We want to add a mechanical kitchen scale to the range: pan on top, round dial facing the cook, no battery. It's for home cooks and small bakeries who are tired of dead displays. It should weigh up to 2 kg in 10 g steps. People read it standing at the counter, so the 10 g marks need to be at least 1.5 mm apart, middle to middle. I want it right to 10 g with the food in the middle of the pan, and to 20 g when the food sits halfway to the edge. The pan should hold half a kilo of flour (about 0.9 litre), lift off for pouring and survive the dishwasher. The cook must be able to zero out a bowl of up to 400 g.

It has to live in a cupboard, so no more than 250 x 250 mm in plan and 270 mm high, and under 2 kg. Expect rough handling: 3 kg dropped in by mistake mustn't hurt it, 1 kg put down on the very rim of the pan mustn't tip it, and people will pick it up by whatever is under the pan. Count on 20 weighings a day for ten years, with flour and splashes about. We set each one at the factory, and service must be able to see whether anybody has been inside since.

We plan 100,000 a year, and it can't cost us more than 9 euros to make, packed. We're an ordinary housewares maker: presses and a toolroom, moulding machines, some turning and gear cutting, a paint line and welding. Around us we have the usual die casters, platers, spring makers, heat treaters, extruders and fastener dealers.

# The design

**What the numbers ask for**

Two kilograms in 10 g steps is 200 divisions. If the pointer makes one turn, nobody has to count turns. Marks 1.5 mm apart then need a circle of at least 200 x 1.5 / 2π = 48 mm radius. I put the outer ends of the marks at 61.5 mm. The short marks are 5 mm long, so they stand 1.77 mm apart at their inner ends. The cover over this dial is 153 mm across, and that largely sets the height of the front.

The hard case is food off centre. Two kilograms halfway to the rim of a 217 mm pan acts 54 mm off the middle, a moment of 19.6 N x 54 mm = 1,060 N·mm. The guide has to take this without rubbing.

**Keeping the pan level without friction**

The simple guide is a column in a sleeve. With 95 mm between its bearing points, the moment gives 11 N at each end. At a friction coefficient of 0.2 that is 4.4 N of drag, or 450 g, so the sleeve is out.

I use two equal links, one above the other, between a fixed frame and a moving frame. The same 11 N now runs along the links, and only the pins rub. Four pivot lines on 1.4 mm pins, with 42 mm links, give 4 x 11 x 0.2 x 0.7 / 42 = 0.15 N, about 15 g. Pins of 3 mm would double that and miss the 20 g target, so the pins stay thin. They are hardened stainless, running in bought acetal bushes that need no oil near food.

**Springs, rack and pointer**

A pinion of module 0.5 with 10 teeth turns once for 15.7 mm of rack. Twenty teeth would make the forces on the rack less critical, but would add 15.7 mm of travel both inside the housing and under the pan. With the links as far apart, the scale would grow from 239 to 271 mm, just over the limit.

The dial leans back 7° for reading, so one turn is 15.6 mm of vertical travel. The spring rate must be 19.6 / 15.6 = 1.26 N/mm. One spring in the middle would push the rack to one side or out of the springs' plane, where any rocking of the frame moves the pointer. Two springs at 22 mm either side leave the middle free for the rack. Each has 1.2 mm wire on a 12 mm mean diameter with 19.5 working coils: 81,500 x 1.2⁴ / (8 x 12³ x 19.5) = 0.63 N/mm.

Spring wire never comes out exact. A washer threaded between the coils of each spring therefore decides how many of them work, and a hook joins it to the moving frame. One turn of both washers changes the reading by 1 / 19.5, or 5%.

The rack is pivoted on the moving frame, and a light spring draws it into mesh to keep backlash small. A guide pin in a slot of the rack keeps the teeth from wedging or jumping. As the links swing, the rack wanders 0.7 mm along the pinion between zero and 2 kg. The pinion's teeth are 8 mm wide against a 1.5 mm rack, so it never runs off. Both are brass.

**Zero and the stops**

The springs hang from a plate on an M4 stud, and the knob on top is its nut. The springs' pull holds the knob down on the housing. The stud moves 7.5 mm up, which is 7.5 / 15.6 x 2,000 = 960 g, and 4.5 mm down, or 580 g, at 90 g a turn.

Rubber buffers on the moving frame meet the base after 17.5 mm, at about 2.2 kg, so the base takes the rest of a 3 kg load. Other buffers meet the housing top after 2 mm of lift, when somebody carries the scale by its carrier. The rack stays in mesh at both ends.

The worst spring force is at the lower stop with the stud right up. The moving parts weigh about 0.6 kg and stretch the springs 4.7 mm, so the force is 0.63 x (17.5 + 4.7 + 7.5) = 18.7 N. That gives about 380 N/mm² of shear in the coils and 18.7 x 6 / 0.17 = 660 N/mm² of bending in the top hooks, both moderate for spring wire.

**A shell that opens at the sides**

A housing drawn in one piece would be 145 mm deep over a top only 45 mm wide, which takes several draws. The 9 euros decide against it. Front, top and back are one folded strip of 1 mm steel, and two thin covers close the sides. The open sides also let us hang the springs and set the washers. A tab of the housing comes through each cover and is twisted, and a sealed wire through its hole shows whether the cover has been off. A third wire ties an ear of the dial cover to one on the dial case, in the notch where a blade goes in. It must be pulled tight before its seal is crimped, because less than 1 mm of lift frees the barbs beside the notch.

The frames could be zinc castings, but pressed 1.5 mm steel is cheaper at this volume and the progressive dies suit our presses. One frame carries both fixed pivots, the pinion's bearings and the rack guide, so the mesh doesn't depend on the housing.

The base is a drawn tray 138 mm square. One as wide as the pan would need some 0.23 kg more steel. Instead the rubber feet have long toes, which put the front tipping line 53 mm from the pan's centre.

**Processes and bought parts**

- The pan is drawn from 0.4 mm stainless 304 with a curled rim. The carrier, dial case, dial and knob seat are drawn too, with sloped walls and round corners.
- Housing, covers, frames, links, bridge and yoke come off progressive dies.
- Rivet, guide, stud and pins are cold headed. The pinion is turned and hobbed.
- Cover, knob and feet are moulded.
- Screws, nut, bushes, buffers and seals are bought. Ten M3 x 6 screws of one kind serve the frame, bridge and legs.

**Putting it together**

Housing, base and knob seat are welded and painted together, as are yoke and carrier. The hanger goes up through the top and takes the knob. The movement is built on the bench, slid in from the side and held by four screws from below, and its springs are hooked to the hanger. Dial case and dial follow. The carrier's legs go down through the top and are screwed to the moving frame. With the pan on, the pointer is pressed on at zero. The cover snaps on, the washers are set with test weights, the sides are closed, and all three wires are sealed.

**Check against the brief**

- 2 kg by 10 g, marks 1.5 mm apart: met, 1.77 mm at the closest.
- Read standing: missed near 2 kg. The carrier then hides the top marks from eyes looking down at more than 33°; eyes 0.7 m above the counter must be 0.85 m back. The yoke must grow into the 29 mm of height left.
- Right to 10 g in the middle: to be tested.
- Right to 20 g halfway out: doubtful to the side, otherwise to be tested. I estimate 15 g of friction for a load to the front or back. A load to the side puts 1,060 / 73 / 2 = 7.3 N on each of eight bushes: 8 x 7.3 x 0.2 x 0.7 / 42 = 0.19 N, or 20 g, and also rubs the bush flanges. The links must get longer or the pins thinner.
- Pan of 0.9 litre: met, about 1.06 litres to the brim. It lifts off, and bare stainless suits the dishwasher.
- Zeroing 400 g: met, 960 g with the washers at their middle setting. A full turn of both that adds a working coil lowers the pan by 2.6 mm, so the stud needs 2.6 + 400 / 2,000 x 15.6 = 5.7 mm upward; with only 4 mm it would have 1.4 mm left, or 180 g. Its 7.5 mm leave 1.8 mm over, in case the springs come out long or the moving parts heavy.
- 250 x 250 x 270 mm: met, 217 x 217 x 239 mm, or 241 mm when lifted against its stop.
- Under 2 kg: met, about 1.5 kg (housing 0.30, base 0.16, sides 0.11, pan 0.17, carrier and yoke 0.30, dial group 0.15, the rest 0.35).
- 3 kg overload: the stop takes it at 2.2 kg; a dropped load is to be tested.
- 1 kg on the rim: missed. The scale itself stands up to about 1.5 x 53 / (108 - 53) = 1.4 kg, but the loose pan tips over the carrier's edge at 0.17 x 90 / (108 - 90) = 0.85 kg at the latest. That is too high a price for a pan that simply lifts off, because it can drop its load on somebody's feet: before release the pan must get a groove round its wall, and the carrier spring catches that snap into it and let go at a straight pull. Their grip has to be worked out and tested with 1 kg on the rim, and lifting the pan will take a small tug.
- Picked up from under the pan: the upper stop holds it. If the stud is wound right down first, the springs go slack by about 1.8 mm and only the shape of the hooks keeps them in. To be tested; if one slips off, the stud must go down less than 2.7 mm, which keeps the springs taut.
- Ten years' use: to be tested, above all the spring hooks and the wear of the bushes.
- Flour and splashes: the dial is covered, but the leg slots in the top are open and only sheltered by the carrier. The housing isn't watertight. The slots need raised collars, then a test with flour and water.
- Signs of opening: met for the covers. Sealed wires guard the side covers, which hide the span washers, and the dial cover, which a blade would otherwise take off without touching a seal. That costs one more seal. The frame screws underneath can still be undone unseen; they need sealing lacquer.
- 9 euros: not costed, which must be done before release. The folded housing, pressed frames, small base and few kinds of screw serve it.

One tight spot remains. With the stud right up and the pan on its lower stop, only 2 mm is left between stud and yoke. A dropped load may squeeze the buffers by more, so the taller yoke must give room here too.

The model doesn't have the pan's groove and the carrier's spring catches yet, and it draws the seal wires slack.

design.py (build123d, millimetres) builds the pieces and their assembly, and ends with product, the parts list, where each made piece names the folder of its shop programs. Its other words: bodies: what moves as one, the first standing still; joins: how the copies of a body hold; joints: a tree, each at 0 in the pose drawn; holds_by: the pair that keeps a setting, or hand, or load; stops: copies that meet at the end of a range; loops: pins that close a linkage; couples: gears, screws, belts and cables; followers: pushed along until they touch; springs: their two ends; order: each copy with the way it comes from, and how far; show: about six seconds of the product at work; comes_out: pulls right out; bends: pressed aside as the other moves; in_place: wound, tied or threaded where it sits; carries: the load of its use; yearly: how many are made in a year; spec: the ratings, loads, sizes and flows of such a product; turn: leaves its place by turning; lead: screwed in along its way; tolerances: datums, sizes and fits that matter, by piece. Part 1 of 2:

FILE: design.py
"""Dial kitchen scale, 2 kg by 10 g: two springs, parallel links, rack and pinion."""
from math import acos, asin, atan2, copysign, cos, degrees, pi, radians, sin, sqrt, tan

from build123d import *


M3, CLEAR_M3, M4, CLEAR_M4 = 3, 3.4, 4, 4.5
EDGE, RELIEF = 6, 1.2  # from a hole to the sheet's edge; the slit beside a bend

# Base. Its top is the deck, from which all other heights count. Sections are middle lines, as (radius, height).
BASE_W, BASE_R, BASE_H, BASE_T, BASE_Y, DECK = 138, 14, 8.5, 1, 11, 10
BASE, BASE_RADII = [(0, BASE_H - BASE_T), (4, BASE_H - BASE_T), (9.5, 0), (BASE_R, 0)], [3, 3]
FEET = [(x, y) for x in (-49, 49) for y in (-38, 51)]
FOOT_W, FOOT_NECK, FOOT_HEEL, FOOT_INSTEP, FOOT_TOE, RUBBER_BARB = 10, 5, 6, 9.6, 15.5, (0.7, 3)

# Housing and side covers
WIDTH, HEIGHT, WALL, FRONT_Y, LEAN, FLANGE_W, LEG_SLOT, SLOT_Y = 108, 145, 1, -44, 7, 66, (8.5, 23), -0.7
BACK_Y, BACK_LEAN, FLANGE_L = 58, 15, 11
TAB_Y, TAB_W, TAB_L, TAB_NECK, TAB_ROOT, TAB_HOLE, TWIST = 3, 6, 4.5, 3, 2, 1.5, 60
SIDE_T, SIDE_GAP, LIP, LIP_GAP = 0.6, 0.2, 3, 0.5
TONGUES_Y, TONGUE_W, TONGUE_L, LIP_BREAK = (-18, 34), 10, 2.5, 98
SIDE_X = WIDTH / 2 + SIDE_GAP + SIDE_T
TAB_X = SIDE_X + TAB_L / 2
SEAL_D, SEAL_T, SEAL_WIRE, SEAL_AT = 10, 3.6, 0.5, (1, 0, -8.5)  # from the hole in the tab
SEAL_PATH = [(6, 0, -17), (1, -1, -10), (1, -3, -3), (0, -2.5, 0.5), (0, 0, -0.3), (0.5, 2, -2.5), (1, 1.5, -7), (3, 1, -8.5), (10, 0, -4)]

# Pan, carrier and yoke
PAN_T, PAN_FLOOR, PAN_MOUTH, PAN_R, PAN_H, BEAD_R, BEAD_ARC = 0.4, 81, 102.5, 108.3, 40.5, 1.1, 305
PAN, PAN_RADII = [(0, 1), (50, 1), (53, 0), (PAN_FLOOR, 0), (PAN_MOUTH, PAN_H), (PAN_R - BEAD_R, PAN_H)], [5, 5, 16, 2]
CARRIER_T, CARRIER_FLOOR, CARRIER_R, CARRIER_H, CARRIER_Z = 1, 81, 88.8, 11.3, 187.5
CARRIER, CARRIER_RADII = [(0, 0), (CARRIER_FLOOR, 0), (CARRIER_R, CARRIER_H), (90.5, CARRIER_H)], [17.5, 2]
LEG_X, LEG_W, LEG_T = 40.5, 16, 2
LEG_SCREWS_Z = (75, 90)

# Zero setting
STUD_PITCH, STUD_L, ZERO_UP, ZERO_DOWN = 0.7, 22, 7.5, 4.5  # M4 stud: 90 g a turn, 960 g up and 580 g down
STUD_HEAD_D, STUD_HEAD_H, STUD_SLOT = 6.5, 4, 2.4
STUD_Z = HEIGHT - WALL - ZERO_UP
SEAT_T, SEAT_H, SEAT_HOLE = 0.6, 3.5, 9
SEAT, SEAT_RADII = [(0, SEAT_H - SEAT_T), (7.5, SEAT_H - SEAT_T), (12.5, 0), (15, 0)], [3, 3]
KNOB_D, KNOB_H, KNOB_RIM, KNOB_HUB, KNOB_WALL, KNOB_DRAFT, KNOB_RIBS, FLUTE_R = 20, 11, 5.5, 8, 2.5, 0.1, 32, 0.6
PRONG_X, PRONG_W, HOOK_L, HOOK_H, PRONG_PLAY = 22, 3, 2, 3, 0.6

# Dial. Heights count forward from the housing's front.
DIAL_UP, DIAL_SCREW_X, DIAL_T, CASE_T, CASE_R, CASE_H = 80, 32.5, 0.8, 0.5, 74.5, 7.5
DIAL_HOLE, TAPPING_D, TAPPING_L, TAPPING_PILOT, TAPPING_CLEAR = 7, 4.2, 9.5, 3.2, 5.5  # the dial shifts to centre on the hub
CASE, CASE_RADII = [(0, 0), (68.8, 0), (72.3, CASE_H - CASE_T), (CASE_R, CASE_H - CASE_T)], [2, 2]
DIAL, DIAL_RADII = [(0, 0), (64.5, 0), (69.5, 5.9), (71, 5.9)], [3, 2.4]
DIVISIONS, TICK_R, TICK_DEPTH = 200, 61.5, 0.24
TICKS = {10: (8.5, 1), 5: (6.5, 0.8), 1: (5, 0.6)}  # every 100, 50 and 10 g: length, width
COVER_R, DOME_R, COVER_BACK, COVER_STEP, COVER_FRONT = 76.5, 73.3, 3.5, 9.5, 13.5
COVER_WALL, COVER_ROUND, COVER_DRAFT, COVER_PLAY = 1.6, 3.2, 0.3, 0.3
BARB_ARC, BARB_R, BARB_Z, NOTCH_W = 5, CASE_R - 0.5, CASE_H - CASE_T - 0.2, 10  # barbs snap behind the case's rim
BARBS = {-45: 1, 45: 1, 135: 0, 225: 0}  # angle: slope of the catch. The two beside the notch let go when pried
EAR_X, EAR_END, EAR_W, EAR_T, EAR_Z = 78, 80.5, 5, 1.2, CASE_H + 0.2  # ears of case and cover, in the notch, for a sealed wire
DISC_D, DISC_T = 49, 0.3
POINTER_Z, POINTER_L, POINTER_T, TAIL_R, TAIL_ANGLE = 6, 60, 0.3, 27.5, 24
HUB_D, HUB_L, HUB_NECK, HUB_BORE, HUB_SET = 4.5, 12, 3.2, (2, 4.5), (4.2, 0.4)

# Frames, links and springs. The links stand far apart and turn on thin pins in dry bushes, so that a load off centre hardly rubs.
FRAME_X, FRAME_T, EYE, LEDGE_X, FRAME_SCREWS_Y = LEG_X - LEG_T / 2, 1.5, 4, 46, (2, 30)
WEB, BAR = (-43, 29), (-30, -17)  # edges of the fixed web and the moving bar, up from the dial's centre
BUFFER_D, BUFFER_H, BUFFER_HOLE, LEDGE_W, STOP_UP, STOP_DOWN = 8, 5, 3, 13, 2, 17.5
PIVOT_Y, PIVOTS_Z, PIVOT_HOLE, SIDE_PLAY, BUSH_D, BUSH_FLANGE = 20.5, (17, 112), 1.5, 0.4, 3, (4.5, 0.5)
PIN_D, PIN_L, PIN_HEAD, PIN_KNURL = 1.4, 2 * FRAME_X, (2.5, 0.6), (1.6, FRAME_T)
LINK_L, LINK_T, LINK_W, LINK_WEB, WINDOW = 42, 1.5, 8, 7, (17, 23)
SPRING_X, SPRING_WIRE, COIL_D, COILS, COIL_PITCH, LUG_DROP, LUG_W, LUG_HOLE = 22, 1.2, 12, 21, 2.6, 6, 9, 3
SPRING_LEAN = 1.2  # makes up for the links' arc, so that the dial reads true between zero and 2 kg

# Span setting. The carriage hangs on a washer in each spring, and only the coils over it work: 19.5 give 0.63 N/mm, so that 2 kg
# stretch the pair by one turn of the pinion. A turn of both washers either way changes the reading by 5%.
WORKING_COILS, SPAN_TURNS, SPAN_D, SPAN_T, SPAN_HOLE, SPAN_EAR, SPAN_TIP, SPAN_PINCH = 19.5, 1, 10, 0.8, 2.2, 4, 2.4, 0.2
HOOK_WIRE, HOOK_R, HOOK_NECK, HOOK_HEAD, HOOK_SLOT, HOOK_DROP = 1.6, 2.5, 60, (3.2, 0.8), 2.4, 4.5

# Rack and pinion. The rack runs between the springs, in their plane, where the carriage's rocking in its pivots doesn't move it.
MODULE, TEETH, SHIFT, PRESSURE, PINION_W, RACK_Z, WEB_Z = 0.5, 10, 0.4, radians(20), 8, -33.4, -47
BEARING_D, JOURNAL, ARBOR_D, SPIGOT, END_PLAY, LEAD_IN = 2.5, (2.44, 2.3), 4, (2.08, 3.6), 0.3, 0.3
BRIDGE_GAP, BRIDGE_X, BRIDGE_W, BRIDGE_SCREW_X, TENON_W, TENON_PLAY = 38.5, 12.25, 12, 20, 4, 0.15
RACK_T, RACK_W, RACK_DROP, RACK_GAPS, RACK_PLAY, BACKLASH = 1.5, 8, 21, range(-4, 14), 0.1, 0.02
GUIDE_X, GUIDE_D, GUIDE_L, GUIDE_COLLAR, GUIDE_THREAD, GUIDE_PLAY = 6.6, 2.5, 17, (5.5, 1), 5.5, 0.2
RACK_HOLE, RIVET_HEAD, RIVET_D, RIVET_TAIL, RIVET_SET = 3, (5.5, 1), 2.94, 2, (3.2, 0.8)
HOLD_WIRE, HOLD_D, HOLD_DROP, HOLD_X, HOLD_EAR, HOLD_HOLE, HOLD_SEAT = 0.3, 4.5, 13, 27, 3.3, 2, 0.65  # the rack's spring

BUSH_X = FRAME_X - FRAME_T - SIDE_PLAY - BUSH_FLANGE[1] - LINK_T
FRAME_SCREWS = [(s * LEDGE_X, y) for s in (-1, 1) for y in FRAME_SCREWS_Y]
PITCH_R, PITCH = MODULE * TEETH / 2, pi * MODULE
RACK_LINE = PITCH_R + SHIFT * MODULE
RACK_EDGE, BAR_Z = RACK_LINE - MODULE - PITCH_R, RACK_Z - RACK_T / 2 - RACK_PLAY - FRAME_T / 2
TENON_UP = (BRIDGE_W + TENON_W) / 2 + FRAME_T
SWING = 2 * degrees(asin(TEETH * PITCH / 2 / LINK_L))  # of the links, for 2 kg and one turn of the pointer
LINK_ANGLE = LEAN + SWING / 2  # the links stand square to the dial at 1 kg
REACH, RISE = LINK_L * cos(radians(LINK_ANGLE)), LINK_L * sin(radians(LINK_ANGLE))
BUFFER_Y, LEDGES_Z = PIVOT_Y - REACH - EYE + LEDGE_W / 2, (STOP_DOWN + BUFFER_H, HEIGHT - WALL - STOP_UP - BUFFER_H)
HOOK_SEAT = (LUG_HOLE - SPRING_WIRE) / 2 - 0.05
SPRING_Z, SPRING_L = STUD_Z - LUG_DROP - HOOK_SEAT, COILS * COIL_PITCH + 2 * COIL_D
SPAN_TILT = degrees(atan2(COIL_PITCH / 2, COIL_D))
SPAN = Pos(0, 0, COIL_D + WORKING_COILS * COIL_PITCH - (SPRING_WIRE + SPAN_T) / 2 - 0.1) * Rot(-SPAN_TILT, 0, 0)  # down its spring
HOOK_Z = SPRING_L - HOOK_DROP - HOOK_SLOT / 2 - sqrt((HOOK_R - HOOK_WIRE / 2) ** 2 - (FRAME_T / 2) ** 2)
HOOK_STEM = SPAN.position.Z - SPAN_T / 2 - HOOK_HEAD[0] / 2 * tan(radians(SPAN_TILT)), HOOK_Z - 2 * HOOK_R * sin(radians(HOOK_NECK))
HOLD_ENDS = [Vector(HOLD_X - HOLD_SEAT, -RACK_DROP - HOLD_DROP, BAR_Z), Vector(PITCH_R + HOLD_SEAT, -RACK_DROP - HOLD_DROP, RACK_Z)]
HOLD_L = (HOLD_ENDS[1] - HOLD_ENDS[0]).length

# Round pieces, as (diameter, length) along the axis
PINION = [JOURNAL, (ARBOR_D, RACK_Z - PINION_W / 2 - WEB_Z - END_PLAY), (2 * (RACK_LINE + MODULE), PINION_W),
          (ARBOR_D, WEB_Z + BRIDGE_GAP - END_PLAY - RACK_Z - PINION_W / 2), JOURNAL, SPIGOT]
PINION_Z = WEB_Z + END_PLAY - JOURNAL[1]
RIVET = [(RIVET_TAIL, FRAME_T), (RIVET_D, RACK_T + 2 * RACK_PLAY), RIVET_HEAD]
HUB, PIN = [(HUB_D, HUB_L), (HUB_NECK, POINTER_T)], [PIN_HEAD, PIN_KNURL, (PIN_D, PIN_L)]

FRONT = Pos(0, FRONT_Y, 0) * Rot(90 - LEAN, 0, 0)
FACE, TOP = FRONT * Pos(0, DIAL_UP, 0), Pos(0, TAB_Y, HEIGHT - WALL / 2)
SPRING = Pos(0, 0, SPRING_Z) * Rot(180 - SPRING_LEAN, 0, -90)
UP = (Align.CENTER, Align.CENTER, Align.MIN)


def sheet(line, t, radii=None):
    """The section of a sheet along its middle line; the inside radii are t unless given."""
    with BuildSketch() as section:
        with BuildLine():
            FilletPolyline(line, radius=[r + t / 2 for r in radii or [t] * (len(line) - 2)])
        trace(line_width=t)
    return section.sketch


def dish(line, t, radii):
    """The section of a drawn piece that lies on its lowest face."""
    return sheet([(r, h + t / 2) for r, h in line], t, radii)


def plate(*corners):
    """A flat outline, counter-clockwise, by corners (x, y) or (x, y, radius)."""
    with BuildSketch() as outline:
        Polygon([corner[:2] for corner in corners])
        for x, y, radius in (corner for corner in corners if len(corner) == 3):
            fillet(outline.vertices().sort_by_distance((x, y, 0))[0], radius)
    return outline.sketch


def stepped(z, *lengths):
    """A round piece that rises from z by (diameter, length)."""
    with BuildPart() as part:
        for d, length in lengths:
            with Locations((0, 0, z)):
                Cylinder(d / 2, length, align=UP)
            z += length
    return part.part


def bowl(section):
    """A section turned about the z axis."""
    with BuildPart() as part:
        with BuildSketch(Plane.XZ):
            add(section)
        revolve()
    return part.part


def tray(section):
    """A section led round the base's four sides and corners."""
    half, middle = BASE_W / 2 - BASE_R, section.edges().sort_by(Axis.X)[0]
    with BuildPart() as quarter:
        with BuildSketch(Pos(half, half, 0) * Rot(90, 0, 0)) as rim:
            add(section)
        revolve(axis=Axis((half, half, 0), (0, 0, 1)), revolution_arc=90)
        extrude(rim.sketch, 2 * half, dir=(0, -1, 0))
    with BuildPart() as part:
        with Locations((0, 0, middle.center().Y)):
            Box(2 * half, 2 * half, middle.length)
        with PolarLocations(0, 4):
            add(quarter.part)
    return part.part


def arch(out, z=0):
    """The housing's corners (y, z) from front to back, so far outside its skin and down to the height z."""
    front = [(FRONT_Y - out / cos(radians(LEAN)) + h * tan(radians(LEAN)), h) for h in (z, HEIGHT + out)]
    back = [(BACK_Y + out / cos(radians(BACK_LEAN)) - h * tan(radians(BACK_LEAN)), h) for h in (HEIGHT + out, z)]
    return front + back


def from_side(up, ahead):
    """The place (y, z) of a point so far up the dial and ahead of the housing's front."""
    return tuple((FACE * Pos(0, up, ahead)).position)[1:]


def channel(ahead, edges, way):
    """The middle of a frame, parallel to the dial, with its two ends bent forward (1) or back (-1)."""
    x, end = FRAME_X - FRAME_T / 2, ahead + way * EYE
    with BuildPart() as part:
        with BuildSketch(FACE * Pos(0, edges[1], 0) * Rot(90, 0, 0)):
            add(sheet([(-x, end), (-x, ahead), (x, ahead), (x, end)], FRAME_T))
        extrude(amount=edges[1] - edges[0])
    return part.part


def ledge(front, back, z, way):
    """A ledge bent outward from the bottom (1) or top (-1) of a frame's right side; its outer face lies at the height z."""
    x, mid = FRAME_X - FRAME_T / 2, z + way * FRAME_T / 2
    with BuildPart() as part:
        with BuildSketch(Plane.XZ.offset(-back)):
            add(sheet([(x, z + way * EDGE), (x, mid), (LEDGE_X + EDGE, mid)], FRAME_T))
        extrude(amount=back - front)
        fillet(part.edges().filter_by(Axis.Z).group_by(Axis.X)[-1], 2)
    return part.part


def make_base():
    with BuildPart() as part:
        add(tray(dish(BASE, BASE_T, BASE_RADII)))
        with BuildSketch(Pos(0, -BASE_Y, 0)):  # holes for feet, screws and side covers
            with Locations(FEET):
                RectangleRounded(FOOT_W, FOOT_NECK, BASE_T / 2)
            with Locations(FRAME_SCREWS):
                Circle(CLEAR_M3 / 2 + 0.2)
            with Locations([(s * (SIDE_X - SIDE_T / 2), y) for s in (-1, 1) for y in TONGUES_Y]):
                SlotCenterToCenter(TONGUE_W, RELIEF, rotation=90)
        extrude(amount=BASE_H, mode=Mode.SUBTRACT)
    return part.part


def make_housing(twist=TWIST):
    root = WIDTH / 2 - TAB_ROOT
    neck, reach = Face.make_rect(TAB_NECK, WALL, Plane.YZ.offset(root)), (SIDE_X - root, 0, 0)
    with BuildPart() as tab:  # twisted over the side cover; the seal's wire passes its hole
        add(Solid.extrude_linear_with_rotation(neck, (root, 0, 0), reach, twist) if twist else Solid.extrude(neck, reach))
        with BuildSketch(Rot(twist, 0, 0) * Pos(TAB_X, 0, 0)):
            RectangleRounded(TAB_L, TAB_W, WALL / 2)
            Circle(TAB_HOLE / 2, mode=Mode.SUBTRACT)
        extrude(amount=WALL / 2, both=True)
    with BuildPart() as part:
        with BuildSketch(Plane.YZ):
            add(sheet(arch(-WALL / 2, SIDE_GAP), WALL))
        extrude(amount=WIDTH / 2, both=True)
        Box(FLANGE_W + 2 * RELIEF, BASE_W, 3 * WALL, align=UP, mode=Mode.SUBTRACT)  # slits beside the flanges
        with BuildSketch(Plane.YZ):  # weld flanges
            add(sheet([(FRONT_Y + FLANGE_L + WALL, WALL / 2), *arch(-WALL / 2, WALL / 2), (BACK_Y + FLANGE_L - WALL, WALL / 2)], WALL))
        extrude(amount=FLANGE_W / 2, both=True)
        with BuildSketch(Plane.XY.offset(HEIGHT)):
            with Locations((0, SLOT_Y)), PolarLocations(LEG_X, 2):
                RectangleRounded(*LEG_SLOT, WALL / 2)
            with Locations((0, TAB_Y)), PolarLocations(WIDTH / 2, 2):
                Rectangle(2 * TAB_ROOT, TAB_NECK + 2 * RELIEF)
            Circle(CLEAR_M4 / 2)
            with PolarLocations(PRONG_X, 2):  # bayonet slots: the hanger's hooks pass the wide step only
                Rectangle(PRONG_W + PRONG_PLAY, FRAME_T + PRONG_PLAY)
                with Locations((-HOOK_L / 2, -FRAME_T)):
                    Rectangle(PRONG_W + HOOK_L + PRONG_PLAY, FRAME_T + PRONG_PLAY)
        extrude(amount=-WALL, mode=Mode.SUBTRACT)
        with BuildSketch(FACE):  # holes for the pointer's hub and the dial's screws
            Circle(DIAL_HOLE / 2)
            with PolarLocations(DIAL_SCREW_X, 2):
                Circle(TAPPING_PILOT / 2)
        extrude(amount=-WALL, mode=Mode.SUBTRACT)
        with Locations(TOP), PolarLocations(0, 2):
            add(tab.part)
    return part.part


def make_right_cover():
    a, b, c, d = (Vector(0, y, z) for y, z in arch(0))
    lips = [(FRONT, SIDE_T, DIAL_UP - LIP_BREAK / 2),  # the front lip is left out behind the dial case
            (FRONT, DIAL_UP + LIP_BREAK / 2, (b - a).length - RELIEF),
            (Pos(b), RELIEF, (c - b).length - RELIEF),
            (Pos(c) * Rot(BACK_LEAN - 90, 0, 0), RELIEF, (d - c).length - SIDE_T)]
    over = LIP_GAP + SIDE_T / 2
    with BuildPart() as part:
        with BuildSketch(Plane.YZ):
            Polygon(arch(LIP_GAP - 1.5 * SIDE_T)[::-1])
            with Locations([(y, 0) for y in TONGUES_Y]):  # tongues into the base
                RectangleRounded(TONGUE_W, 2 * TONGUE_L, 1)
        extrude(amount=-SIDE_T)
        for wall, start, end in lips:
            with BuildSketch(wall * Pos(0, end, 0) * Rot(90, 0, 0)):
                add(sheet([(-SIDE_T / 2, -RELIEF), (-SIDE_T / 2, over), (-LIP, over)], SIDE_T))
            extrude(amount=end - start)
        with Locations((0, TAB_Y, HEIGHT - (WALL + TAB_NECK) / 2 - SIDE_GAP)):  # window for the housing's tab
            Box(LIP, TAB_W + SIDE_T, TAB_L, align=UP, mode=Mode.SUBTRACT)
    return part.part


def make_left_cover():
    return mirror(make_right_cover(), Plane.YZ)


def make_pan():
    with BuildSketch() as section:
        with BuildLine():  # the rim is curled under, with its edge inside the bead
            CenterArc((PAN_R - BEAD_R, PAN_H + PAN_T / 2 - BEAD_R), BEAD_R, 90, -BEAD_ARC)
        trace(line_width=PAN_T)
        add(dish(PAN, PAN_T, PAN_RADII))
    return bowl(section.sketch)


def make_carrier():
    return bowl(dish(CARRIER, CARRIER_T, CARRIER_RADII))


def make_yoke():
    end = LEG_SCREWS_Z[0] - EDGE - CARRIER_Z
    with BuildPart() as part:
        with BuildSketch(Plane.XZ):
            add(sheet([(-LEG_X, end), (-LEG_X, -LEG_T / 2), (LEG_X, -LEG_T / 2), (LEG_X, end)], LEG_T))
        extrude(amount=LEG_W / 2, both=True)
        fillet(part.edges().filter_by(Axis.X).group_by(Axis.Z)[0], LEG_T)
        with Locations(Plane.YZ), Locations([(0, z - CARRIER_Z) for z in LEG_SCREWS_Z]):
            Hole(CLEAR_M3 / 2)
    return part.part


def make_fixed_frame():
    front, back, top = FRAME_SCREWS_Y[0] - EDGE, FRAME_SCREWS_Y[1] + EDGE, PIVOTS_Z[1] + EYE
    low, high = (from_side(up, WEB_Z - 2.5 * FRAME_T) for up in (WEB[0] - 2 * FRAME_T, WEB[1] + 2 * FRAME_T))
    with BuildPart() as part:
        with BuildSketch(Plane.YZ.offset(FRAME_X)):  # cheek
            add(plate((front, EDGE), (back, EDGE), (PIVOT_Y + EYE - 1, top, 3), (PIVOT_Y - EYE - 1, top, 3), (*high, 2), (*low, 2)))
        extrude(amount=-FRAME_T)
        add(ledge(front, back, 0, 1))
        mirror(about=Plane.YZ)
        add(channel(WEB_Z - FRAME_T / 2, WEB, -1))
        with Locations(Plane.YZ), Locations([(PIVOT_Y, z) for z in PIVOTS_Z]):
            Hole(PIVOT_HOLE / 2)
        with Locations(FRAME_SCREWS):
            Hole(M3 / 2)
        with BuildSketch(FACE * Pos(0, 0, WEB_Z)):  # the pinion's rear bearing, and the seats of rack guide and bridge
            Circle(BEARING_D / 2)
            with Locations((GUIDE_X, 0)):
                Circle(CLEAR_M3 / 2)
            with PolarLocations(BRIDGE_SCREW_X, 2):
                Circle(M3 / 2)
            with Locations((0, TENON_UP)), PolarLocations(BRIDGE_X, 2):
                Rectangle(FRAME_T + TENON_PLAY, TENON_W + TENON_PLAY)
        extrude(amount=-FRAME_T, mode=Mode.SUBTRACT)
    return part.part

def make_moving_frame():
    front, back, bottom, top = BUFFER_Y - LEDGE_W / 2, BUFFER_Y + LEDGE_W / 2, LEDGES_Z[0] + EDGE, LEDGES_Z[1] - EDGE
    low, high = (from_side(up, BAR_Z + 2 * FRAME_T) for up in (BAR[0] - 2 * FRAME_T, BAR[1] + 2 * FRAME_T))
    hook, slot = (FACE.inverse() * SPRING * Pos(0, 0, SPRING_L - HOOK_DROP)).position.Y, HOOK_DROP + SPAN_TURNS * COIL_PITCH
    with BuildPart() as part:
        with BuildSketch(Plane.YZ.offset(FRAME_X)):  # upright, waisted so that the span washer can be reached
            add(plate((front, bottom), (back, bottom), (*low, 2), (*high, 2),
                      (EDGE, LEG_SCREWS_Z[0] - EDGE, 4), (EDGE, LEG_SCREWS_Z[1] + EDGE, 4), (back, top), (front, top),
                      (front, top - 2 * EYE, 4), *[(back, z, 4) for z in LEG_SCREWS_Z[::-1]], (front, bottom + 2 * EYE, 4)))
        extrude(amount=-FRAME_T)
        add([ledge(front, back, z, way) for z, way in zip(LEDGES_Z, (1, -1))])
        with Locations((LEDGE_X, BUFFER_Y)):
            Hole(BUFFER_HOLE / 2)
        with Locations(Plane.YZ), Locations([(PIVOT_Y - REACH, z + RISE) for z in PIVOTS_Z]):
            Hole(PIVOT_HOLE / 2)
        with Locations(Plane.YZ), Locations([(0, z) for z in LEG_SCREWS_Z]):
            Hole(M3 / 2)
        mirror(about=Plane.YZ)
        add(channel(BAR_Z, BAR, 1))
        with BuildSketch(FACE * Pos(0, 0, BAR_Z)):  # lugs for the span hooks and the rack spring
            with Locations((0, hook - 1)), PolarLocations(SPRING_X, 2):
                RectangleRounded(LUG_W, LUG_W, FRAME_T)
            with Locations((HOLD_X, -RACK_DROP - HOLD_DROP / 2)):
                SlotCenterToCenter(HOLD_DROP, 2 * HOLD_EAR, rotation=90)
        extrude(amount=FRAME_T / 2, both=True)
        with BuildSketch(FACE * Pos(0, 0, BAR_Z)):
            with Locations((0, hook - slot / 2)), PolarLocations(SPRING_X, 2):
                SlotCenterToCenter(slot, HOOK_SLOT, rotation=90)  # under the span hook, the spring's idle hook has room to rise and sink
            with Locations((PITCH_R, -RACK_DROP)):
                Circle(RIVET_TAIL / 2)
            with Locations((HOLD_X, -RACK_DROP - HOLD_DROP)):
                Circle(HOLD_HOLE / 2)
        extrude(amount=FRAME_T, both=True, mode=Mode.SUBTRACT)
    return part.part


def make_link():
    x = BUSH_X + LINK_T / 2
    with BuildPart() as part:
        with BuildSketch(Plane.XZ):
            add(sheet([(-x, 0), (-x, -LINK_WEB), (x, -LINK_WEB), (x, 0)], LINK_T))
        extrude(amount=LINK_L / 2 + LINK_T, both=True)
        with BuildSketch(Plane.YZ.offset(-x), Plane.YZ.offset(x)):
            SlotCenterToCenter(LINK_L, LINK_W)
        extrude(amount=LINK_T / 2, both=True)
        with Locations(Plane.YZ), PolarLocations(LINK_L / 2, 2):
            Hole(BUSH_D / 2)
        with BuildSketch(Pos(0, 0, -LINK_WEB)), PolarLocations(SPRING_X, 2):  # the springs pass through
            RectangleRounded(*WINDOW, 6)
        extrude(amount=LINK_T, both=True, mode=Mode.SUBTRACT)
    return part.part


def make_pivot_pin():  # its knurled neck holds it still in the frame, so that only the bushes turn on it
    return stepped(-PIN_HEAD[1], *PIN)


def make_hanger():
    top, under, end = STUD_SLOT - STUD_HEAD_H, -LUG_DROP - LUG_W / 2, SPRING_X + LUG_W / 2
    hook, inner, outer = WALL + ZERO_UP + ZERO_DOWN, PRONG_X - PRONG_W / 2, PRONG_X + PRONG_W / 2
    with BuildPart() as part:
        with BuildSketch():
            add(plate((0, under), (end, under, 3), (end, top, 1.5), (outer, top, 1),
                      (outer, hook + HOOK_H, 0.8), (inner - HOOK_L, hook + HOOK_H, 1.5), (inner - HOOK_L, hook, 1),
                      (inner, hook), (inner, top, 1), (0, top)))
            with Locations((SPRING_X, -LUG_DROP)):  # the spring hangs here
                Circle(LUG_HOLE / 2, mode=Mode.SUBTRACT)
            mirror(about=Plane.YZ)
        extrude(amount=FRAME_T / 2, both=True)
    return part.part


def make_zero_stud():
    with BuildPart() as part:
        add(stepped(-STUD_HEAD_H, (STUD_HEAD_D, STUD_HEAD_H), (M4, STUD_L)))
        with Locations((0, 0, -STUD_HEAD_H)):  # straddles the hanger
            Box(2 * STUD_HEAD_D, FRAME_T + 0.1, STUD_SLOT, align=UP, mode=Mode.SUBTRACT)
    return part.part


def make_knob_seat():  # the raised seat is pressed apart from the folded housing
    with BuildPart() as part:
        add(bowl(dish(SEAT, SEAT_T, SEAT_RADII)))
        Hole(SEAT_HOLE / 2)  # the knob's hub passes through and bears on the housing
    return part.part


def make_zero_knob(bore=M4):
    r, low, roof = KNOB_D / 2, KNOB_H - KNOB_RIM, KNOB_H - KNOB_WALL
    with BuildPart() as part:
        add(bowl(plate((bore / 2, 0), (KNOB_HUB / 2, 0), (KNOB_HUB / 2 + KNOB_DRAFT, roof, 0.8), (r - KNOB_WALL - KNOB_DRAFT, roof, 0.8),
                       (r - KNOB_WALL, low), (r, low), (r - KNOB_DRAFT, KNOB_H, 1.5), (bore / 2, KNOB_H))))
        with Locations((0, 0, low)), PolarLocations(r + FLUTE_R / 3, KNOB_RIBS, 180 / KNOB_RIBS):
            Cone(FLUTE_R, FLUTE_R + KNOB_DRAFT, KNOB_RIM, align=UP, mode=Mode.SUBTRACT)
    return part.part


def coil(wire, d, length):
    """The room that a spring and its two hooks take."""
    with BuildPart() as part:
        Cylinder(d / 2, length, align=UP)
        Hole(d / 2 - wire)
        with Locations((0, 0, 0), (0, 0, length)):  # the lugs pass through the hooks
            Box(d / 2, 2 * d, 2 * (d - 2 * wire), mode=Mode.SUBTRACT)
    return part.part


def make_spring():  # the coiler hooks both ends; the lower hook carries nothing
    with BuildPart() as part:
        add(coil(SPRING_WIRE, COIL_D + SPRING_WIRE, SPRING_L))
        add(SPAN * make_span_washer(), mode=Mode.SUBTRACT)
    return part.part


def make_span_washer():  # its ears pass between the coils, and their bent tips squeeze one coil, which locks the setting
    x = (COIL_D + SPRING_WIRE - SPAN_PINCH + SPAN_T) / 2
    with BuildPart() as part:
        with BuildSketch(Plane.YZ):
            add(sheet([(-x, SPAN_TIP), (-x, 0), (x, 0), (x, SPAN_TIP)], SPAN_T, [SPRING_WIRE / 2] * 2))
        extrude(amount=SPAN_EAR / 2, both=True)
        Cylinder(SPAN_D / 2, SPAN_T)
        Hole(SPAN_HOLE / 2)
    return part.part


def make_span_hook(end=HOOK_HEAD):  # the washer goes over its plain stem, and turns under the head that is then upset
    head, neck = HOOK_STEM
    with BuildPart() as part:
        with BuildLine(Plane.XZ):
            Line((0, head), (0, neck))
            CenterArc((HOOK_R, neck), HOOK_R, 180, -HOOK_NECK)
            CenterArc((0, HOOK_Z), HOOK_R, -HOOK_NECK, 180 + HOOK_NECK)
        with BuildSketch(Plane.XY.offset(head)):
            Circle(HOOK_WIRE / 2)
        sweep()
        add(stepped(head - end[1], end))
    return part.part


def make_rack_spring():  # draws the rack into mesh, against its guide
    return coil(HOLD_WIRE, HOLD_D, HOLD_L)


def make_rack(gaps=RACK_GAPS):  # pivoted on its pitch line
    flank = [(RACK_LINE - PITCH_R + h, PITCH / 4 + BACKLASH / 2 - h * tan(PRESSURE)) for h in (-MODULE, 1.25 * MODULE)]
    start, end = (RACK_DROP + k * PITCH for k in (RACK_GAPS.start, RACK_GAPS.stop))
    tail, top, back = -HOLD_DROP - HOLD_EAR, end + 2 * RACK_T, RACK_EDGE + RACK_W
    with BuildPart() as part:
        with BuildSketch():
            add(plate((-EYE, tail, 3), (HOLD_EAR, tail, 3), (HOLD_EAR, -EYE, 3), (back, 0, 3), (back, top, 2),
                      (RACK_EDGE, top, 1), (RACK_EDGE, 2 * EYE, 3), (-EYE, EYE, 3)))
            for k in gaps:
                with Locations((0, RACK_DROP + (k + 0.5) * PITCH)):
                    Polygon(*[(x, -y) for x, y in flank], *flank[::-1], mode=Mode.SUBTRACT)
            with Locations((GUIDE_X - GUIDE_PLAY / 2 - PITCH_R, (start + end) / 2)):
                SlotOverall(end - start, GUIDE_D + GUIDE_PLAY, rotation=90, mode=Mode.SUBTRACT)
            Circle(RACK_HOLE / 2, mode=Mode.SUBTRACT)
            with Locations((0, -HOLD_DROP)):
                Circle(HOLD_HOLE / 2, mode=Mode.SUBTRACT)
        extrude(amount=RACK_T / 2, both=True)
    return part.part


def make_rack_guide():
    """Stands in the rack's slot: one side keeps the teeth from wedging, the other from jumping. It is shifted in its hole until
    the teeth just run free, and locked by its nut."""
    return stepped(-GUIDE_THREAD, (M3, GUIDE_THREAD), GUIDE_COLLAR, (GUIDE_D, GUIDE_L))


def make_rack_rivet():  # the rack swings on its shoulder
    return stepped(-FRAME_T - RIVET_SET[1], RIVET_SET, *RIVET)


def make_pinion():  # the rack wanders along its wide teeth; its front end is knurled
    base, root, tip = PITCH_R * cos(PRESSURE), RACK_LINE - 1.25 * MODULE, RACK_LINE + 1.05 * MODULE
    half_gap = (pi / 2 - 2 * SHIFT * tan(PRESSURE)) / TEETH - tan(PRESSURE) + PRESSURE
    rolls = [acos(base / tip) * k / 5 for k in range(6)]
    flank = [Vector(base / cos(a), 0).rotate(Axis.Z, degrees(half_gap + tan(a) - a)) for a in rolls]
    with BuildSketch() as gap:
        with BuildLine():
            Polyline((root, 0), (root, PITCH / 10), flank[0])
            Spline(flank)
            Line(flank[-1], (tip + MODULE, 0))
            mirror(about=Plane.XZ)
        make_face()
    with BuildPart() as part:
        add(stepped(PINION_Z, *PINION))
        chamfer([part.edges().sort_by(Axis.Z)[end] for end in (0, -1)], LEAD_IN)
        with BuildSketch(Plane.XY.offset(RACK_Z)), PolarLocations(0, TEETH):
            add(gap.sketch)
        extrude(amount=PINION_W / 2, both=True, mode=Mode.SUBTRACT)
    return part.part


def make_bridge():  # the pinion's front bearing
    foot, near, far = FRAME_T / 2, TENON_UP - TENON_W / 2, TENON_UP + TENON_W / 2
    half = [(BRIDGE_X, foot + BRIDGE_GAP), (BRIDGE_X, foot), (BRIDGE_SCREW_X + EDGE, foot)]
    with BuildPart() as part:
        with BuildSketch(Plane.XZ):
            add(sheet([(-x, z) for x, z in half[::-1]] + half, FRAME_T))
        extrude(amount=BRIDGE_W / 2, both=True)
        with BuildSketch(Plane.YZ.offset(-BRIDGE_X), Plane.YZ.offset(BRIDGE_X)):  # tenons set it on the fixed frame
            add(plate((0, EYE), (near, EYE, foot), (near, -2 * FRAME_T, 1), (far, -2 * FRAME_T, 1), (far, 2 * EYE, 2), (0, 5 * EYE)))
        extrude(amount=FRAME_T / 2, both=True)
        Hole(BEARING_D / 2)
        with PolarLocations(BRIDGE_SCREW_X, 2):
            Hole(CLEAR_M3 / 2)
    return part.part


def seal_ear(z, t):
    """An ear beside the dial, from the height z; a sealed wire passes those of case and cover."""
    x, y = CASE_R - CASE_T, EAR_W / 2
    with BuildPart() as part:
        with BuildSketch(Plane.XY.offset(z)):
            add(plate((x, -y), (EAR_END, -y, 1), (EAR_END, y, 1), (x, y)))
            with Locations((EAR_X, 0)):
                Circle(TAB_HOLE / 2, mode=Mode.SUBTRACT)
        extrude(amount=t)
    return part.part


def make_dial_case(line=CASE, t=CASE_T, radii=CASE_RADII, ear=True):
    with BuildPart() as part:
        add(bowl(dish(line, t, radii)))
        if ear:
            add(seal_ear(CASE_H - CASE_T, CASE_T))
        Hole(DIAL_HOLE / 2)
        with PolarLocations(DIAL_SCREW_X, 2):
            Hole(TAPPING_CLEAR / 2)
    return part.part


def ticks():
    grooves = {}
    for every, (length, width) in TICKS.items():
        with BuildPart() as groove:
            with BuildSketch(Pos(0, TICK_R, DIAL_T) * Rot(90, 0, 0)):
                Polygon((0, -TICK_DEPTH), (width, TICK_DEPTH), (-width, TICK_DEPTH))
            extrude(amount=length)
        grooves[every] = groove.part
    return [Rot(0, 0, 360 * k / DIVISIONS) * grooves[max(n for n in TICKS if k % n == 0)] for k in range(DIVISIONS)]


def make_dial():
    with BuildPart() as part:
        add(make_dial_case(DIAL, DIAL_T, DIAL_RADII, False))
        add(ticks(), mode=Mode.SUBTRACT)
    return part.part


def round_the_rim(section, arc, angle):
    """A section turned through a short arc, whose middle lies at that angle."""
    with BuildPart() as part:
        with BuildSketch(Plane.XZ):
            add(section)
        revolve(revolution_arc=arc)
    return Rot(0, 0, angle - arc / 2) * part.part


def barb_windows():  # the mould reaches the barbs through them
    outer, top = CASE_R + COVER_PLAY + COVER_DRAFT, COVER_STEP + 0.5
    return [round_the_rim(plate(*[(r, BARB_Z + slope * (r - CASE_R)) for r in (BARB_R, outer)], (outer + 0.1, top), (BARB_R - 0.15, top)),
                          6 * BARB_ARC, angle) for angle, slope in BARBS.items()]


def cover_shell():
    skirt, inner, ceiling = CASE_R + COVER_PLAY, DOME_R - COVER_WALL, COVER_FRONT - COVER_WALL
    root = skirt + COVER_DRAFT + 0.1
    barb = plate((BARB_R, CASE_H), (BARB_R, BARB_Z - 1), (root, COVER_BACK), (root, CASE_H + 0.5))
    with BuildPart() as part:
        add(bowl(plate((0, COVER_FRONT), (0, ceiling), (inner - COVER_DRAFT, ceiling, COVER_ROUND - COVER_WALL),
                       (inner, CASE_H), (skirt, CASE_H, COVER_WALL / 4), (skirt + COVER_DRAFT, COVER_BACK), (COVER_R, COVER_BACK),
                       (COVER_R - COVER_DRAFT, COVER_STEP, 1), (DOME_R, COVER_STEP, 0.6), (DOME_R - COVER_DRAFT, COVER_FRONT, COVER_ROUND))))
        add([round_the_rim(barb, BARB_ARC, angle) for angle in BARBS])
        add(barb_windows(), mode=Mode.SUBTRACT)
    return part.part


def cover_notch():  # a blade goes in here, over the case's rim
    with BuildPart() as part:
        with BuildSketch(Plane.YZ.offset(BARB_R)):
            Trapezoid(NOTCH_W, CASE_H + 0.2, 80, align=(Align.CENTER, Align.MIN))
        extrude(amount=NOTCH_W)
    return part.part


def make_dial_cover():
    with BuildPart() as part:
        add(cover_shell())
        add(cover_notch(), mode=Mode.SUBTRACT)
        add(seal_ear(EAR_Z, EAR_T))
    return part.part


def make_centre_disc():
    return stepped(0, (DISC_D, DISC_T))


def make_pointer():
    tail = Vector(0, -TAIL_R).rotate(Axis.Z, TAIL_ANGLE)  # balances the needle
    with BuildPart() as part:
        with BuildSketch():
            with BuildLine():
                Polyline((0, POINTER_L), (0.4, POINTER_L), (0.5, POINTER_L - 6), (1.6, POINTER_L - 8), (3.3, 0), tail)
                RadiusArc(tail, (0, -TAIL_R), TAIL_R)
                mirror(about=Plane.YZ)
            make_face()
            Circle(HUB_NECK / 2, mode=Mode.SUBTRACT)
        extrude(amount=POINTER_T)
    return part.part


def make_pointer_hub(end=HUB_SET):  # reaches through the dial to the pinion; its neck is knurled
    with BuildPart() as part:
        add(stepped(-HUB_L, *HUB, end))
        add(stepped(-HUB_L, HUB_BORE), mode=Mode.SUBTRACT)
    return part.part


def make_dial_screw():  # DIN 968
    with BuildPart() as part:
        add(stepped(-TAPPING_L, (TAPPING_D, TAPPING_L), (10, 1), (7.6, 2.05)))
        chamfer(part.edges().sort_by(Axis.Z)[0], 1.8)
        fillet(part.edges().sort_by(Axis.Z)[-1], 1.8)
        with Locations(part.faces().sort_by(Axis.Z)[-1]), PolarLocations(0, 2, 30, 180):
            Box(M4, 1, 3, mode=Mode.SUBTRACT)
    return part.part


def make_lock_nut():  # ISO 4032
    with BuildPart() as part:
        with BuildSketch():
            RegularPolygon(5.5 / 2, 6, major_radius=False)
        extrude(amount=2.4)
        Hole(M3 / 2)
    return part.part


def make_screw():  # ISO 7045
    with BuildPart() as part:
        add(stepped(-6, (M3, 6), (5.6, 2.4)))
        fillet(part.edges().sort_by(Axis.Z)[-1], 1.3)
    return part.part


def make_bush():  # pressed into the link; its flange takes the side thrust
    with BuildPart() as part:
        add(stepped(0, (BUSH_D + 0.04, LINK_T), BUSH_FLANGE))
        Hole(PIVOT_HOLE / 2)
    return part.part


def make_buffer():  # cushions the carriage on the base and under the housing's top
    r, stem, (barb, tip) = BUFFER_D / 2, BUFFER_HOLE / 2, RUBBER_BARB
    return bowl(plate((0, -BUFFER_H), (r, -BUFFER_H, 2), (r, 0), (stem, 0),
                      (stem, FRAME_T), (stem + barb, FRAME_T), (stem - barb, FRAME_T + tip), (0, FRAME_T + tip)))


def make_foot():  # its toe reaches out under the base's rim, so that a load at the pan's edge doesn't tip the scale
    neck, under, (barb, tip) = FOOT_NECK / 2, DECK - BASE_T, RUBBER_BARB
    stem = [(neck, under), (neck, DECK), (neck + barb, DECK), (neck - barb, DECK + tip)]
    with BuildPart() as part:
        with BuildSketch():
            add(plate((-FOOT_HEEL, 0, 1), (FOOT_TOE, 0, 0.5), (FOOT_TOE, 1, 0.5), (FOOT_INSTEP, under, 3),
                      *stem, *[(-x, y) for x, y in stem[::-1]], (-FOOT_HEEL, under, 1)))
        extrude(amount=FOOT_W / 2, both=True)
    return part.part


def make_seal_wire():
    with BuildPart() as part:
        with BuildLine():
            path = Spline(SEAL_PATH)
        with BuildSketch(path ^ 0):
            Circle(SEAL_WIRE / 2)
        sweep()
    return part.part


def make_seal():
    with BuildPart() as part:
        with Locations(SEAL_AT):
            Cylinder(SEAL_D / 2, SEAL_T, rotation=(0, 90, 0))
        fillet(part.edges().filter_by(GeomType.CIRCLE), SEAL_T / 3)
        add(make_seal_wire(), mode=Mode.SUBTRACT)
    return part.part


def link_turn(drop):
    """How far the links turn while the pan sinks by drop."""
    return LINK_ANGLE - degrees(asin((RISE - drop) / LINK_L))


ON_DECK = Pos(0, 0, DECK)
ON_FACE, ON_TOP = ON_DECK * FACE, ON_DECK * TOP

SEALS = [*[ON_TOP * place for place in PolarLocations(TAB_X, 2)],
         ON_FACE * Pos(EAR_X, 0, (CASE_H - CASE_T + EAR_Z + EAR_T) / 2) * Rot(-TWIST, 0, 0)]  # the last one on the dial cover
ON_SPRINGS = [Pos(s * SPRING_X, 0, DECK) * SPRING for s in (-1, 1)]
PINS = [(y, DECK + z + up) for z in PIVOTS_Z for y, up in ((PIVOT_Y, 0), (PIVOT_Y - REACH, RISE))]

if __name__ == "__main__":
    link, pin, bush, spring = make_link(), make_pivot_pin(), make_bush(), make_spring()
    foot, buffer, seal, seal_wire = make_foot(), make_buffer(), make_seal(), make_seal_wire()
    screw, dial_screw, washer, hook = make_screw(), make_dial_screw(), make_span_washer(), make_span_hook()
    assembly = Compound(children=[
        Pos(0, BASE_Y, DECK - BASE_H) * make_base(),  # Base-1
        *[Pos(x, y, 0) * Rot(90, copysign(90, y), 0) * foot for x, y in FEET],  # Foot
        ON_DECK * make_housing(),  # Housing-1

        Pos(-SIDE_X, 0, DECK) * make_left_cover(),  # Left cover-1
        Pos(SIDE_X, 0, DECK) * make_right_cover(),  # Right cover-1
        *[place * seal_wire for place in SEALS],  # Seal wire
        *[place * seal for place in SEALS],  # Seal
        ON_DECK * make_fixed_frame(),  # Fixed frame-1
        *[Pos(x, y, DECK - BASE_T) * Rot(180, 0, 0) * screw for x, y in FRAME_SCREWS],  # Frame screw
        ON_DECK * make_moving_frame(),  # Moving frame-1
        *[Pos(s * LEDGE_X, BUFFER_Y, DECK + z) * Rot(a, 0, 0) * buffer for z, a in zip(LEDGES_Z, (0, 180)) for s in (-1, 1)],  # Buffer
        *[Pos(0, PIVOT_Y - REACH / 2, DECK + z + RISE / 2) * Rot(-LINK_ANGLE, 0, 0) * link for z in PIVOTS_Z],  # Link
        *[Pos(s * BUSH_X, y, z) * Rot(0, s * 90, 0) * bush for y, z in PINS for s in (-1, 1)],  # Bush
        *[Pos(-FRAME_X, y, z) * Rot(0, 90, 0) * pin for y, z in PINS],  # Pivot pin
        *[place * spring for place in ON_SPRINGS],  # Spring
        *[place * SPAN * washer for place in ON_SPRINGS],  # Span washer
        *[place * hook for place in ON_SPRINGS],  # Span hook
        Pos(0, 0, DECK + STUD_Z) * Rot(90, 0, 0) * make_hanger(),  # Hanger-1
        Pos(0, 0, DECK + STUD_Z) * make_zero_stud(),  # Zero stud-1
        Pos(0, 0, DECK + HEIGHT) * make_knob_seat(),  # Knob seat-1
        Pos(0, 0, DECK + HEIGHT) * make_zero_knob(),  # Zero knob-1
        ON_FACE * Pos(PITCH_R, -RACK_DROP, RACK_Z) * make_rack(),  # Rack-1
        ON_FACE * Pos(PITCH_R, -RACK_DROP, BAR_Z + FRAME_T / 2) * make_rack_rivet(),  # Rack rivet-1
        ON_FACE * Plane(HOLD_ENDS[0], (0, 1, 0), HOLD_ENDS[1] - HOLD_ENDS[0]).location * Rot(0, 0, 90) * make_rack_spring(),  # Rack spring-1
        ON_FACE * Pos(GUIDE_X, 0, WEB_Z) * make_rack_guide(),  # Rack guide-1
        ON_FACE * Pos(GUIDE_X, 0, WEB_Z - FRAME_T) * Rot(180, 0, 90) * make_lock_nut(),  # Lock nut-1
        ON_FACE * make_pinion(),  # Pinion-1
        ON_FACE * Pos(0, 0, WEB_Z) * make_bridge(),  # Bridge-1
        *[ON_FACE * Pos(s * BRIDGE_SCREW_X, 0, WEB_Z + FRAME_T) * screw for s in (-1, 1)],  # Bridge screw
        ON_FACE * make_dial_case(),  # Dial case-1
        ON_FACE * Pos(0, 0, CASE_T) * make_dial(),  # Dial-1
        *[ON_FACE * Pos(s * DIAL_SCREW_X, 0, CASE_T + DIAL_T) * dial_screw for s in (-1, 1)],  # Dial screw
        ON_FACE * Pos(0, 0, POINTER_Z) * make_pointer_hub(),  # Pointer hub-1
        ON_FACE * Pos(0, 0, POINTER_Z) * make_pointer(),  # Pointer-1
        ON_FACE * Pos(0, 0, COVER_FRONT - COVER_WALL - DISC_T) * make_centre_disc(),  # Centre disc-1
        ON_FACE * make_dial_cover(),  # Dial cover-1
        Pos(0, 0, DECK + CARRIER_Z) * make_yoke(),  # Yoke-1
        *[Pos(s * (FRAME_X + LEG_T), 0, DECK + z) * Rot(0, s * 90, 0) * screw for s in (-1, 1) for z in LEG_SCREWS_Z],  # Leg screw
        Pos(0, 0, DECK + CARRIER_Z) * make_carrier(),  # Carrier-1
        Pos(0, 0, DECK + CARRIER_Z + CARRIER_T) * make_pan(),  # Pan-1
    ])


def made(material, finish, *names, **more):
    return {name: {"folder": name.lower().replace(" ", "_"), "material": material, "finish": finish, **more} for name in names}


def put(names, way, travel=20):
    return {"put": names.split(", "), "from": way, "travel": travel}


def copies(name, *numbers):
    return [f"{name}-{k}" for k in numbers]


def on_face(*point):
    return list((ON_FACE * Pos(*point)).position)


def thread(male, start, end, d=M4, pitch=STUD_PITCH):
    return [{"male": male, "d": d, "pitch": pitch, "from": [0, 0, start], "to": [0, 0, end]}]


def fits(size, *points, **more):
    return [{"at": list(at), "size": size, **more} for at in points]


def pivot_holes(size, x, places):
    return fits(size, *[(s * x, y, z) for s in (-1, 1) for y, z in places], position=0.1)


STEEL, WIRE, GREEN, ZINC, BLACK = "steel DC01", "cold-heading steel C10C", "#1fae7d paint", "zinc steel", "blackened steel"
X, Y, Z, AHEAD = Vector(1, 0, 0), Vector(0, 1, 0), Vector(0, 0, 1), Plane(FACE).z_dir
STUD_AT, ZERO_TURN = [0, 0, DECK + HEIGHT], 360 * ZERO_UP / STUD_PITCH
OFF_TURN = 360 * (STUD_Z + STUD_L + STUD_PITCH - HEIGHT) / STUD_PITCH  # with the knob off, the hanger hangs on its hooks
HIGH, LOW, RATIO = link_turn(-STOP_UP), link_turn(STOP_DOWN), 360 / SWING
GUIDE_TURN, REAR_BEARING = degrees(GUIDE_PLAY / RACK_DROP), WEB_Z - FRAME_T / 2

product = {
    "name": "Dial kitchen scale, 2 kg",
    "yearly": 100000,
    "pieces": {
        **made(STEEL, GREEN, "Base", "Left cover", "Right cover", "Carrier", "Yoke", "Knob seat", "Dial case"),
        **made(STEEL, GREEN, "Housing", set=True),
        **made(STEEL, ZINC, "Fixed frame", "Moving frame", "Link", "Bridge", "Span washer"),
        **made(STEEL, BLACK, "Hanger"),  # hanger and stud are black zinc plated
        **made(WIRE, BLACK, "Zero stud", threads=thread(True, STUD_L, 2 * STUD_PITCH)),
        **made(WIRE, ZINC, "Rack guide", threads=thread(True, -GUIDE_THREAD, -1, M3, 0.5)),
        **made("stainless steel 420", "stainless steel", "Pivot pin"),
        **made(WIRE, ZINC, "Rack rivet", "Span hook", set=True),
        **made("spring steel", BLACK, "Spring", "Rack spring"),
        **made("stainless steel 304", "polished stainless steel", "Pan"),
        **made("brass C260", "brass", "Rack"),
        **made("brass C260", "brass", "Pointer hub", set=True),
        **made("brass C360", "brass", "Pinion"),
        **made("aluminium 5052-H32", "white paint", "Dial"),
        **made("aluminium 5052-H32", "#a3122c paint", "Pointer"),
        **made("acetal (POM)", "#7aa381 plastic", "Zero knob", threads=thread(False, 0, KNOB_H)),
        **made("PC", "clear", "Dial cover"),
        **made("PVC", "#55b336 plastic", "Centre disc"),
        **made("rubber", "black rubber", "Foot"),
        **{name: {"bought": "ISO7045 M3x6"} for name in ("Frame screw", "Bridge screw", "Leg screw")}, "Lock nut": {"bought": "ISO4032 M3"},
        "Dial screw": {"bought": "collar head tapping screw DIN 968 ST4.2x9.5", "material": "case-hardening steel 16MnCr5", "finish": ZINC,
                       "threads": thread(True, 0, -TAPPING_L, TAPPING_D, -1.4)},
        "Bush": {"bought": "dry-running plastic flanged bush 1.5 x 3 x 2", "material": "acetal (POM)", "finish": "dark grey plastic"},
        "Buffer": {"bought": "push-in rubber bumper 8 x 5 for a 3 mm hole", "material": "rubber", "finish": "black rubber", "grams": 0.3},
        "Seal": {"bought": "crimp-on tamper seal 10 mm", "material": "aluminium", "finish": "aluminium", "grams": 0.7},
        "Seal wire": {"bought": "sealing wire 0.5 mm", "material": "stainless steel 304", "finish": "stainless steel"},
    },
    "bodies": {
        "frame": ["Base-1"], "lower link": ["Link-1", *copies("Bush", 1, 2, 3, 4)], "upper link": ["Link-2", *copies("Bush", 5, 6, 7, 8)],
        "carriage": ["Moving frame-1", "Pivot pin-2", "Pivot pin-4", "Rack rivet-1", "Yoke-1", "Carrier-1", "Pan-1",
                     *copies("Leg screw", 1, 2, 3, 4), *copies("Buffer", 1, 2, 3, 4), *copies("Span hook", 1, 2)],
        "rack": ["Rack-1"], "pointer": ["Pinion-1", "Pointer hub-1", "Pointer-1"],
        "hanger": ["Hanger-1", "Zero stud-1"], "knob": ["Zero knob-1"],
        "left washer": ["Span washer-1"], "right washer": ["Span washer-2"],
    },
    "joins": [
        ["Housing-1", "Base-1", "weld"], ["Carrier-1", "Yoke-1", "weld"],  # spot welds
        ["Zero stud-1", "Hanger-1", "weld"], ["Knob seat-1", "Housing-1", "weld"],  # projection welds
        ["Housing-1", "Left cover-1", "stake"], ["Housing-1", "Right cover-1", "stake"],
        ["Rack rivet-1", "Moving frame-1", "stake"], ["Pointer hub-1", "Pointer-1", "stake"], ["Pointer hub-1", "Pinion-1", "press"],
        ["Dial cover-1", "Dial case-1", "snap"], ["Centre disc-1", "Dial cover-1", "glue"], ["Pan-1", "Carrier-1", "rests"],
        *[[f"Foot-{k}", "Base-1", "snap"] for k in (1, 2, 3, 4)], *[[f"Buffer-{k}", "Moving frame-1", "snap"] for k in (1, 2, 3, 4)],
        *[[f"Bush-{k + 1}", f"Link-{k // 4 + 1}", "press"] for k in range(8)],
        *[[f"Pivot pin-{k}", frame, "press"] for k, frame in enumerate(["Fixed frame-1", "Moving frame-1"] * 2, 1)],
        *[[f"Span hook-{k}", "Moving frame-1", "linked"] for k in (1, 2)],  # open hooks, kept in by the springs' pull
        *[[f"Seal wire-{k}", "Housing-1", "tie"] for k in (1, 2)],  # a loop through the tab, closed by the seal
        ["Seal wire-3", "Dial case-1", "tie"], ["Seal wire-3", "Dial cover-1", "tie"],  # through both ears
        *[[f"Seal-{k}", f"Seal wire-{k}", "crimp"] for k in (1, 2, 3)],
    ],
    "joints": [
        {"name": "weigh", "type": "hinge", "on": "frame", "moves": "lower link", "at": [0, *PINS[0]], "axis": X, "range": [HIGH, LOW]},
        {"name": "level", "type": "hinge", "on": "lower link", "moves": "carriage", "at": [0, *PINS[1]], "axis": X, "range": [-LOW, -HIGH]},
        {"name": "guide", "type": "hinge", "on": "frame", "moves": "upper link", "at": [0, *PINS[2]], "axis": X, "range": [HIGH, LOW]},
        {"name": "mesh", "type": "hinge", "on": "carriage", "moves": "rack", "at": on_face(PITCH_R, -RACK_DROP, RACK_Z), "axis": AHEAD,
         "range": [-GUIDE_TURN, 0]},
        {"name": "pointer", "type": "hinge", "on": "frame", "moves": "pointer", "at": on_face(0, 0, 0), "axis": -AHEAD,
         "range": [HIGH * RATIO, LOW * RATIO]},
        {"name": "lift", "type": "slide", "on": "frame", "moves": "hanger", "at": STUD_AT, "axis": Z, "range": [-ZERO_DOWN, ZERO_UP]},
        {"name": "zero", "type": "screw", "on": "hanger", "moves": "knob", "at": STUD_AT, "axis": -Z, "pitch": STUD_PITCH,
         "range": [-OFF_TURN, ZERO_TURN], "holds_by": ["Zero knob-1", "Housing-1"], "comes_out": True},
        # Set with test weights through the open sides, then sealed. The spring rises or sinks by one pitch a turn
        *[{"name": f"{side} span", "type": "hinge", "on": "carriage", "moves": f"{side} washer", "at": (place * SPAN).position,
           "axis": Plane(place).z_dir, "range": [-360 * SPAN_TURNS, 360 * SPAN_TURNS], "holds_by": [f"Span washer-{k}", f"Spring-{k}"]}
          for k, side, place in zip((1, 2), ("left", "right"), ON_SPRINGS)],
    ],
    "loops": [{"between": ["upper link", "carriage"], "at": [0, *PINS[3]], "axis": X}],
    "followers": [{"joint": "lift", "between": ["Zero knob-1", "Housing-1"], "toward": -1}],  # the springs draw the knob down
    "couples": [{"follows": "pointer", "drive": "weigh", "ratio": RATIO, "between": ["Pinion-1", "Rack-1"]}],  # the mean ratio
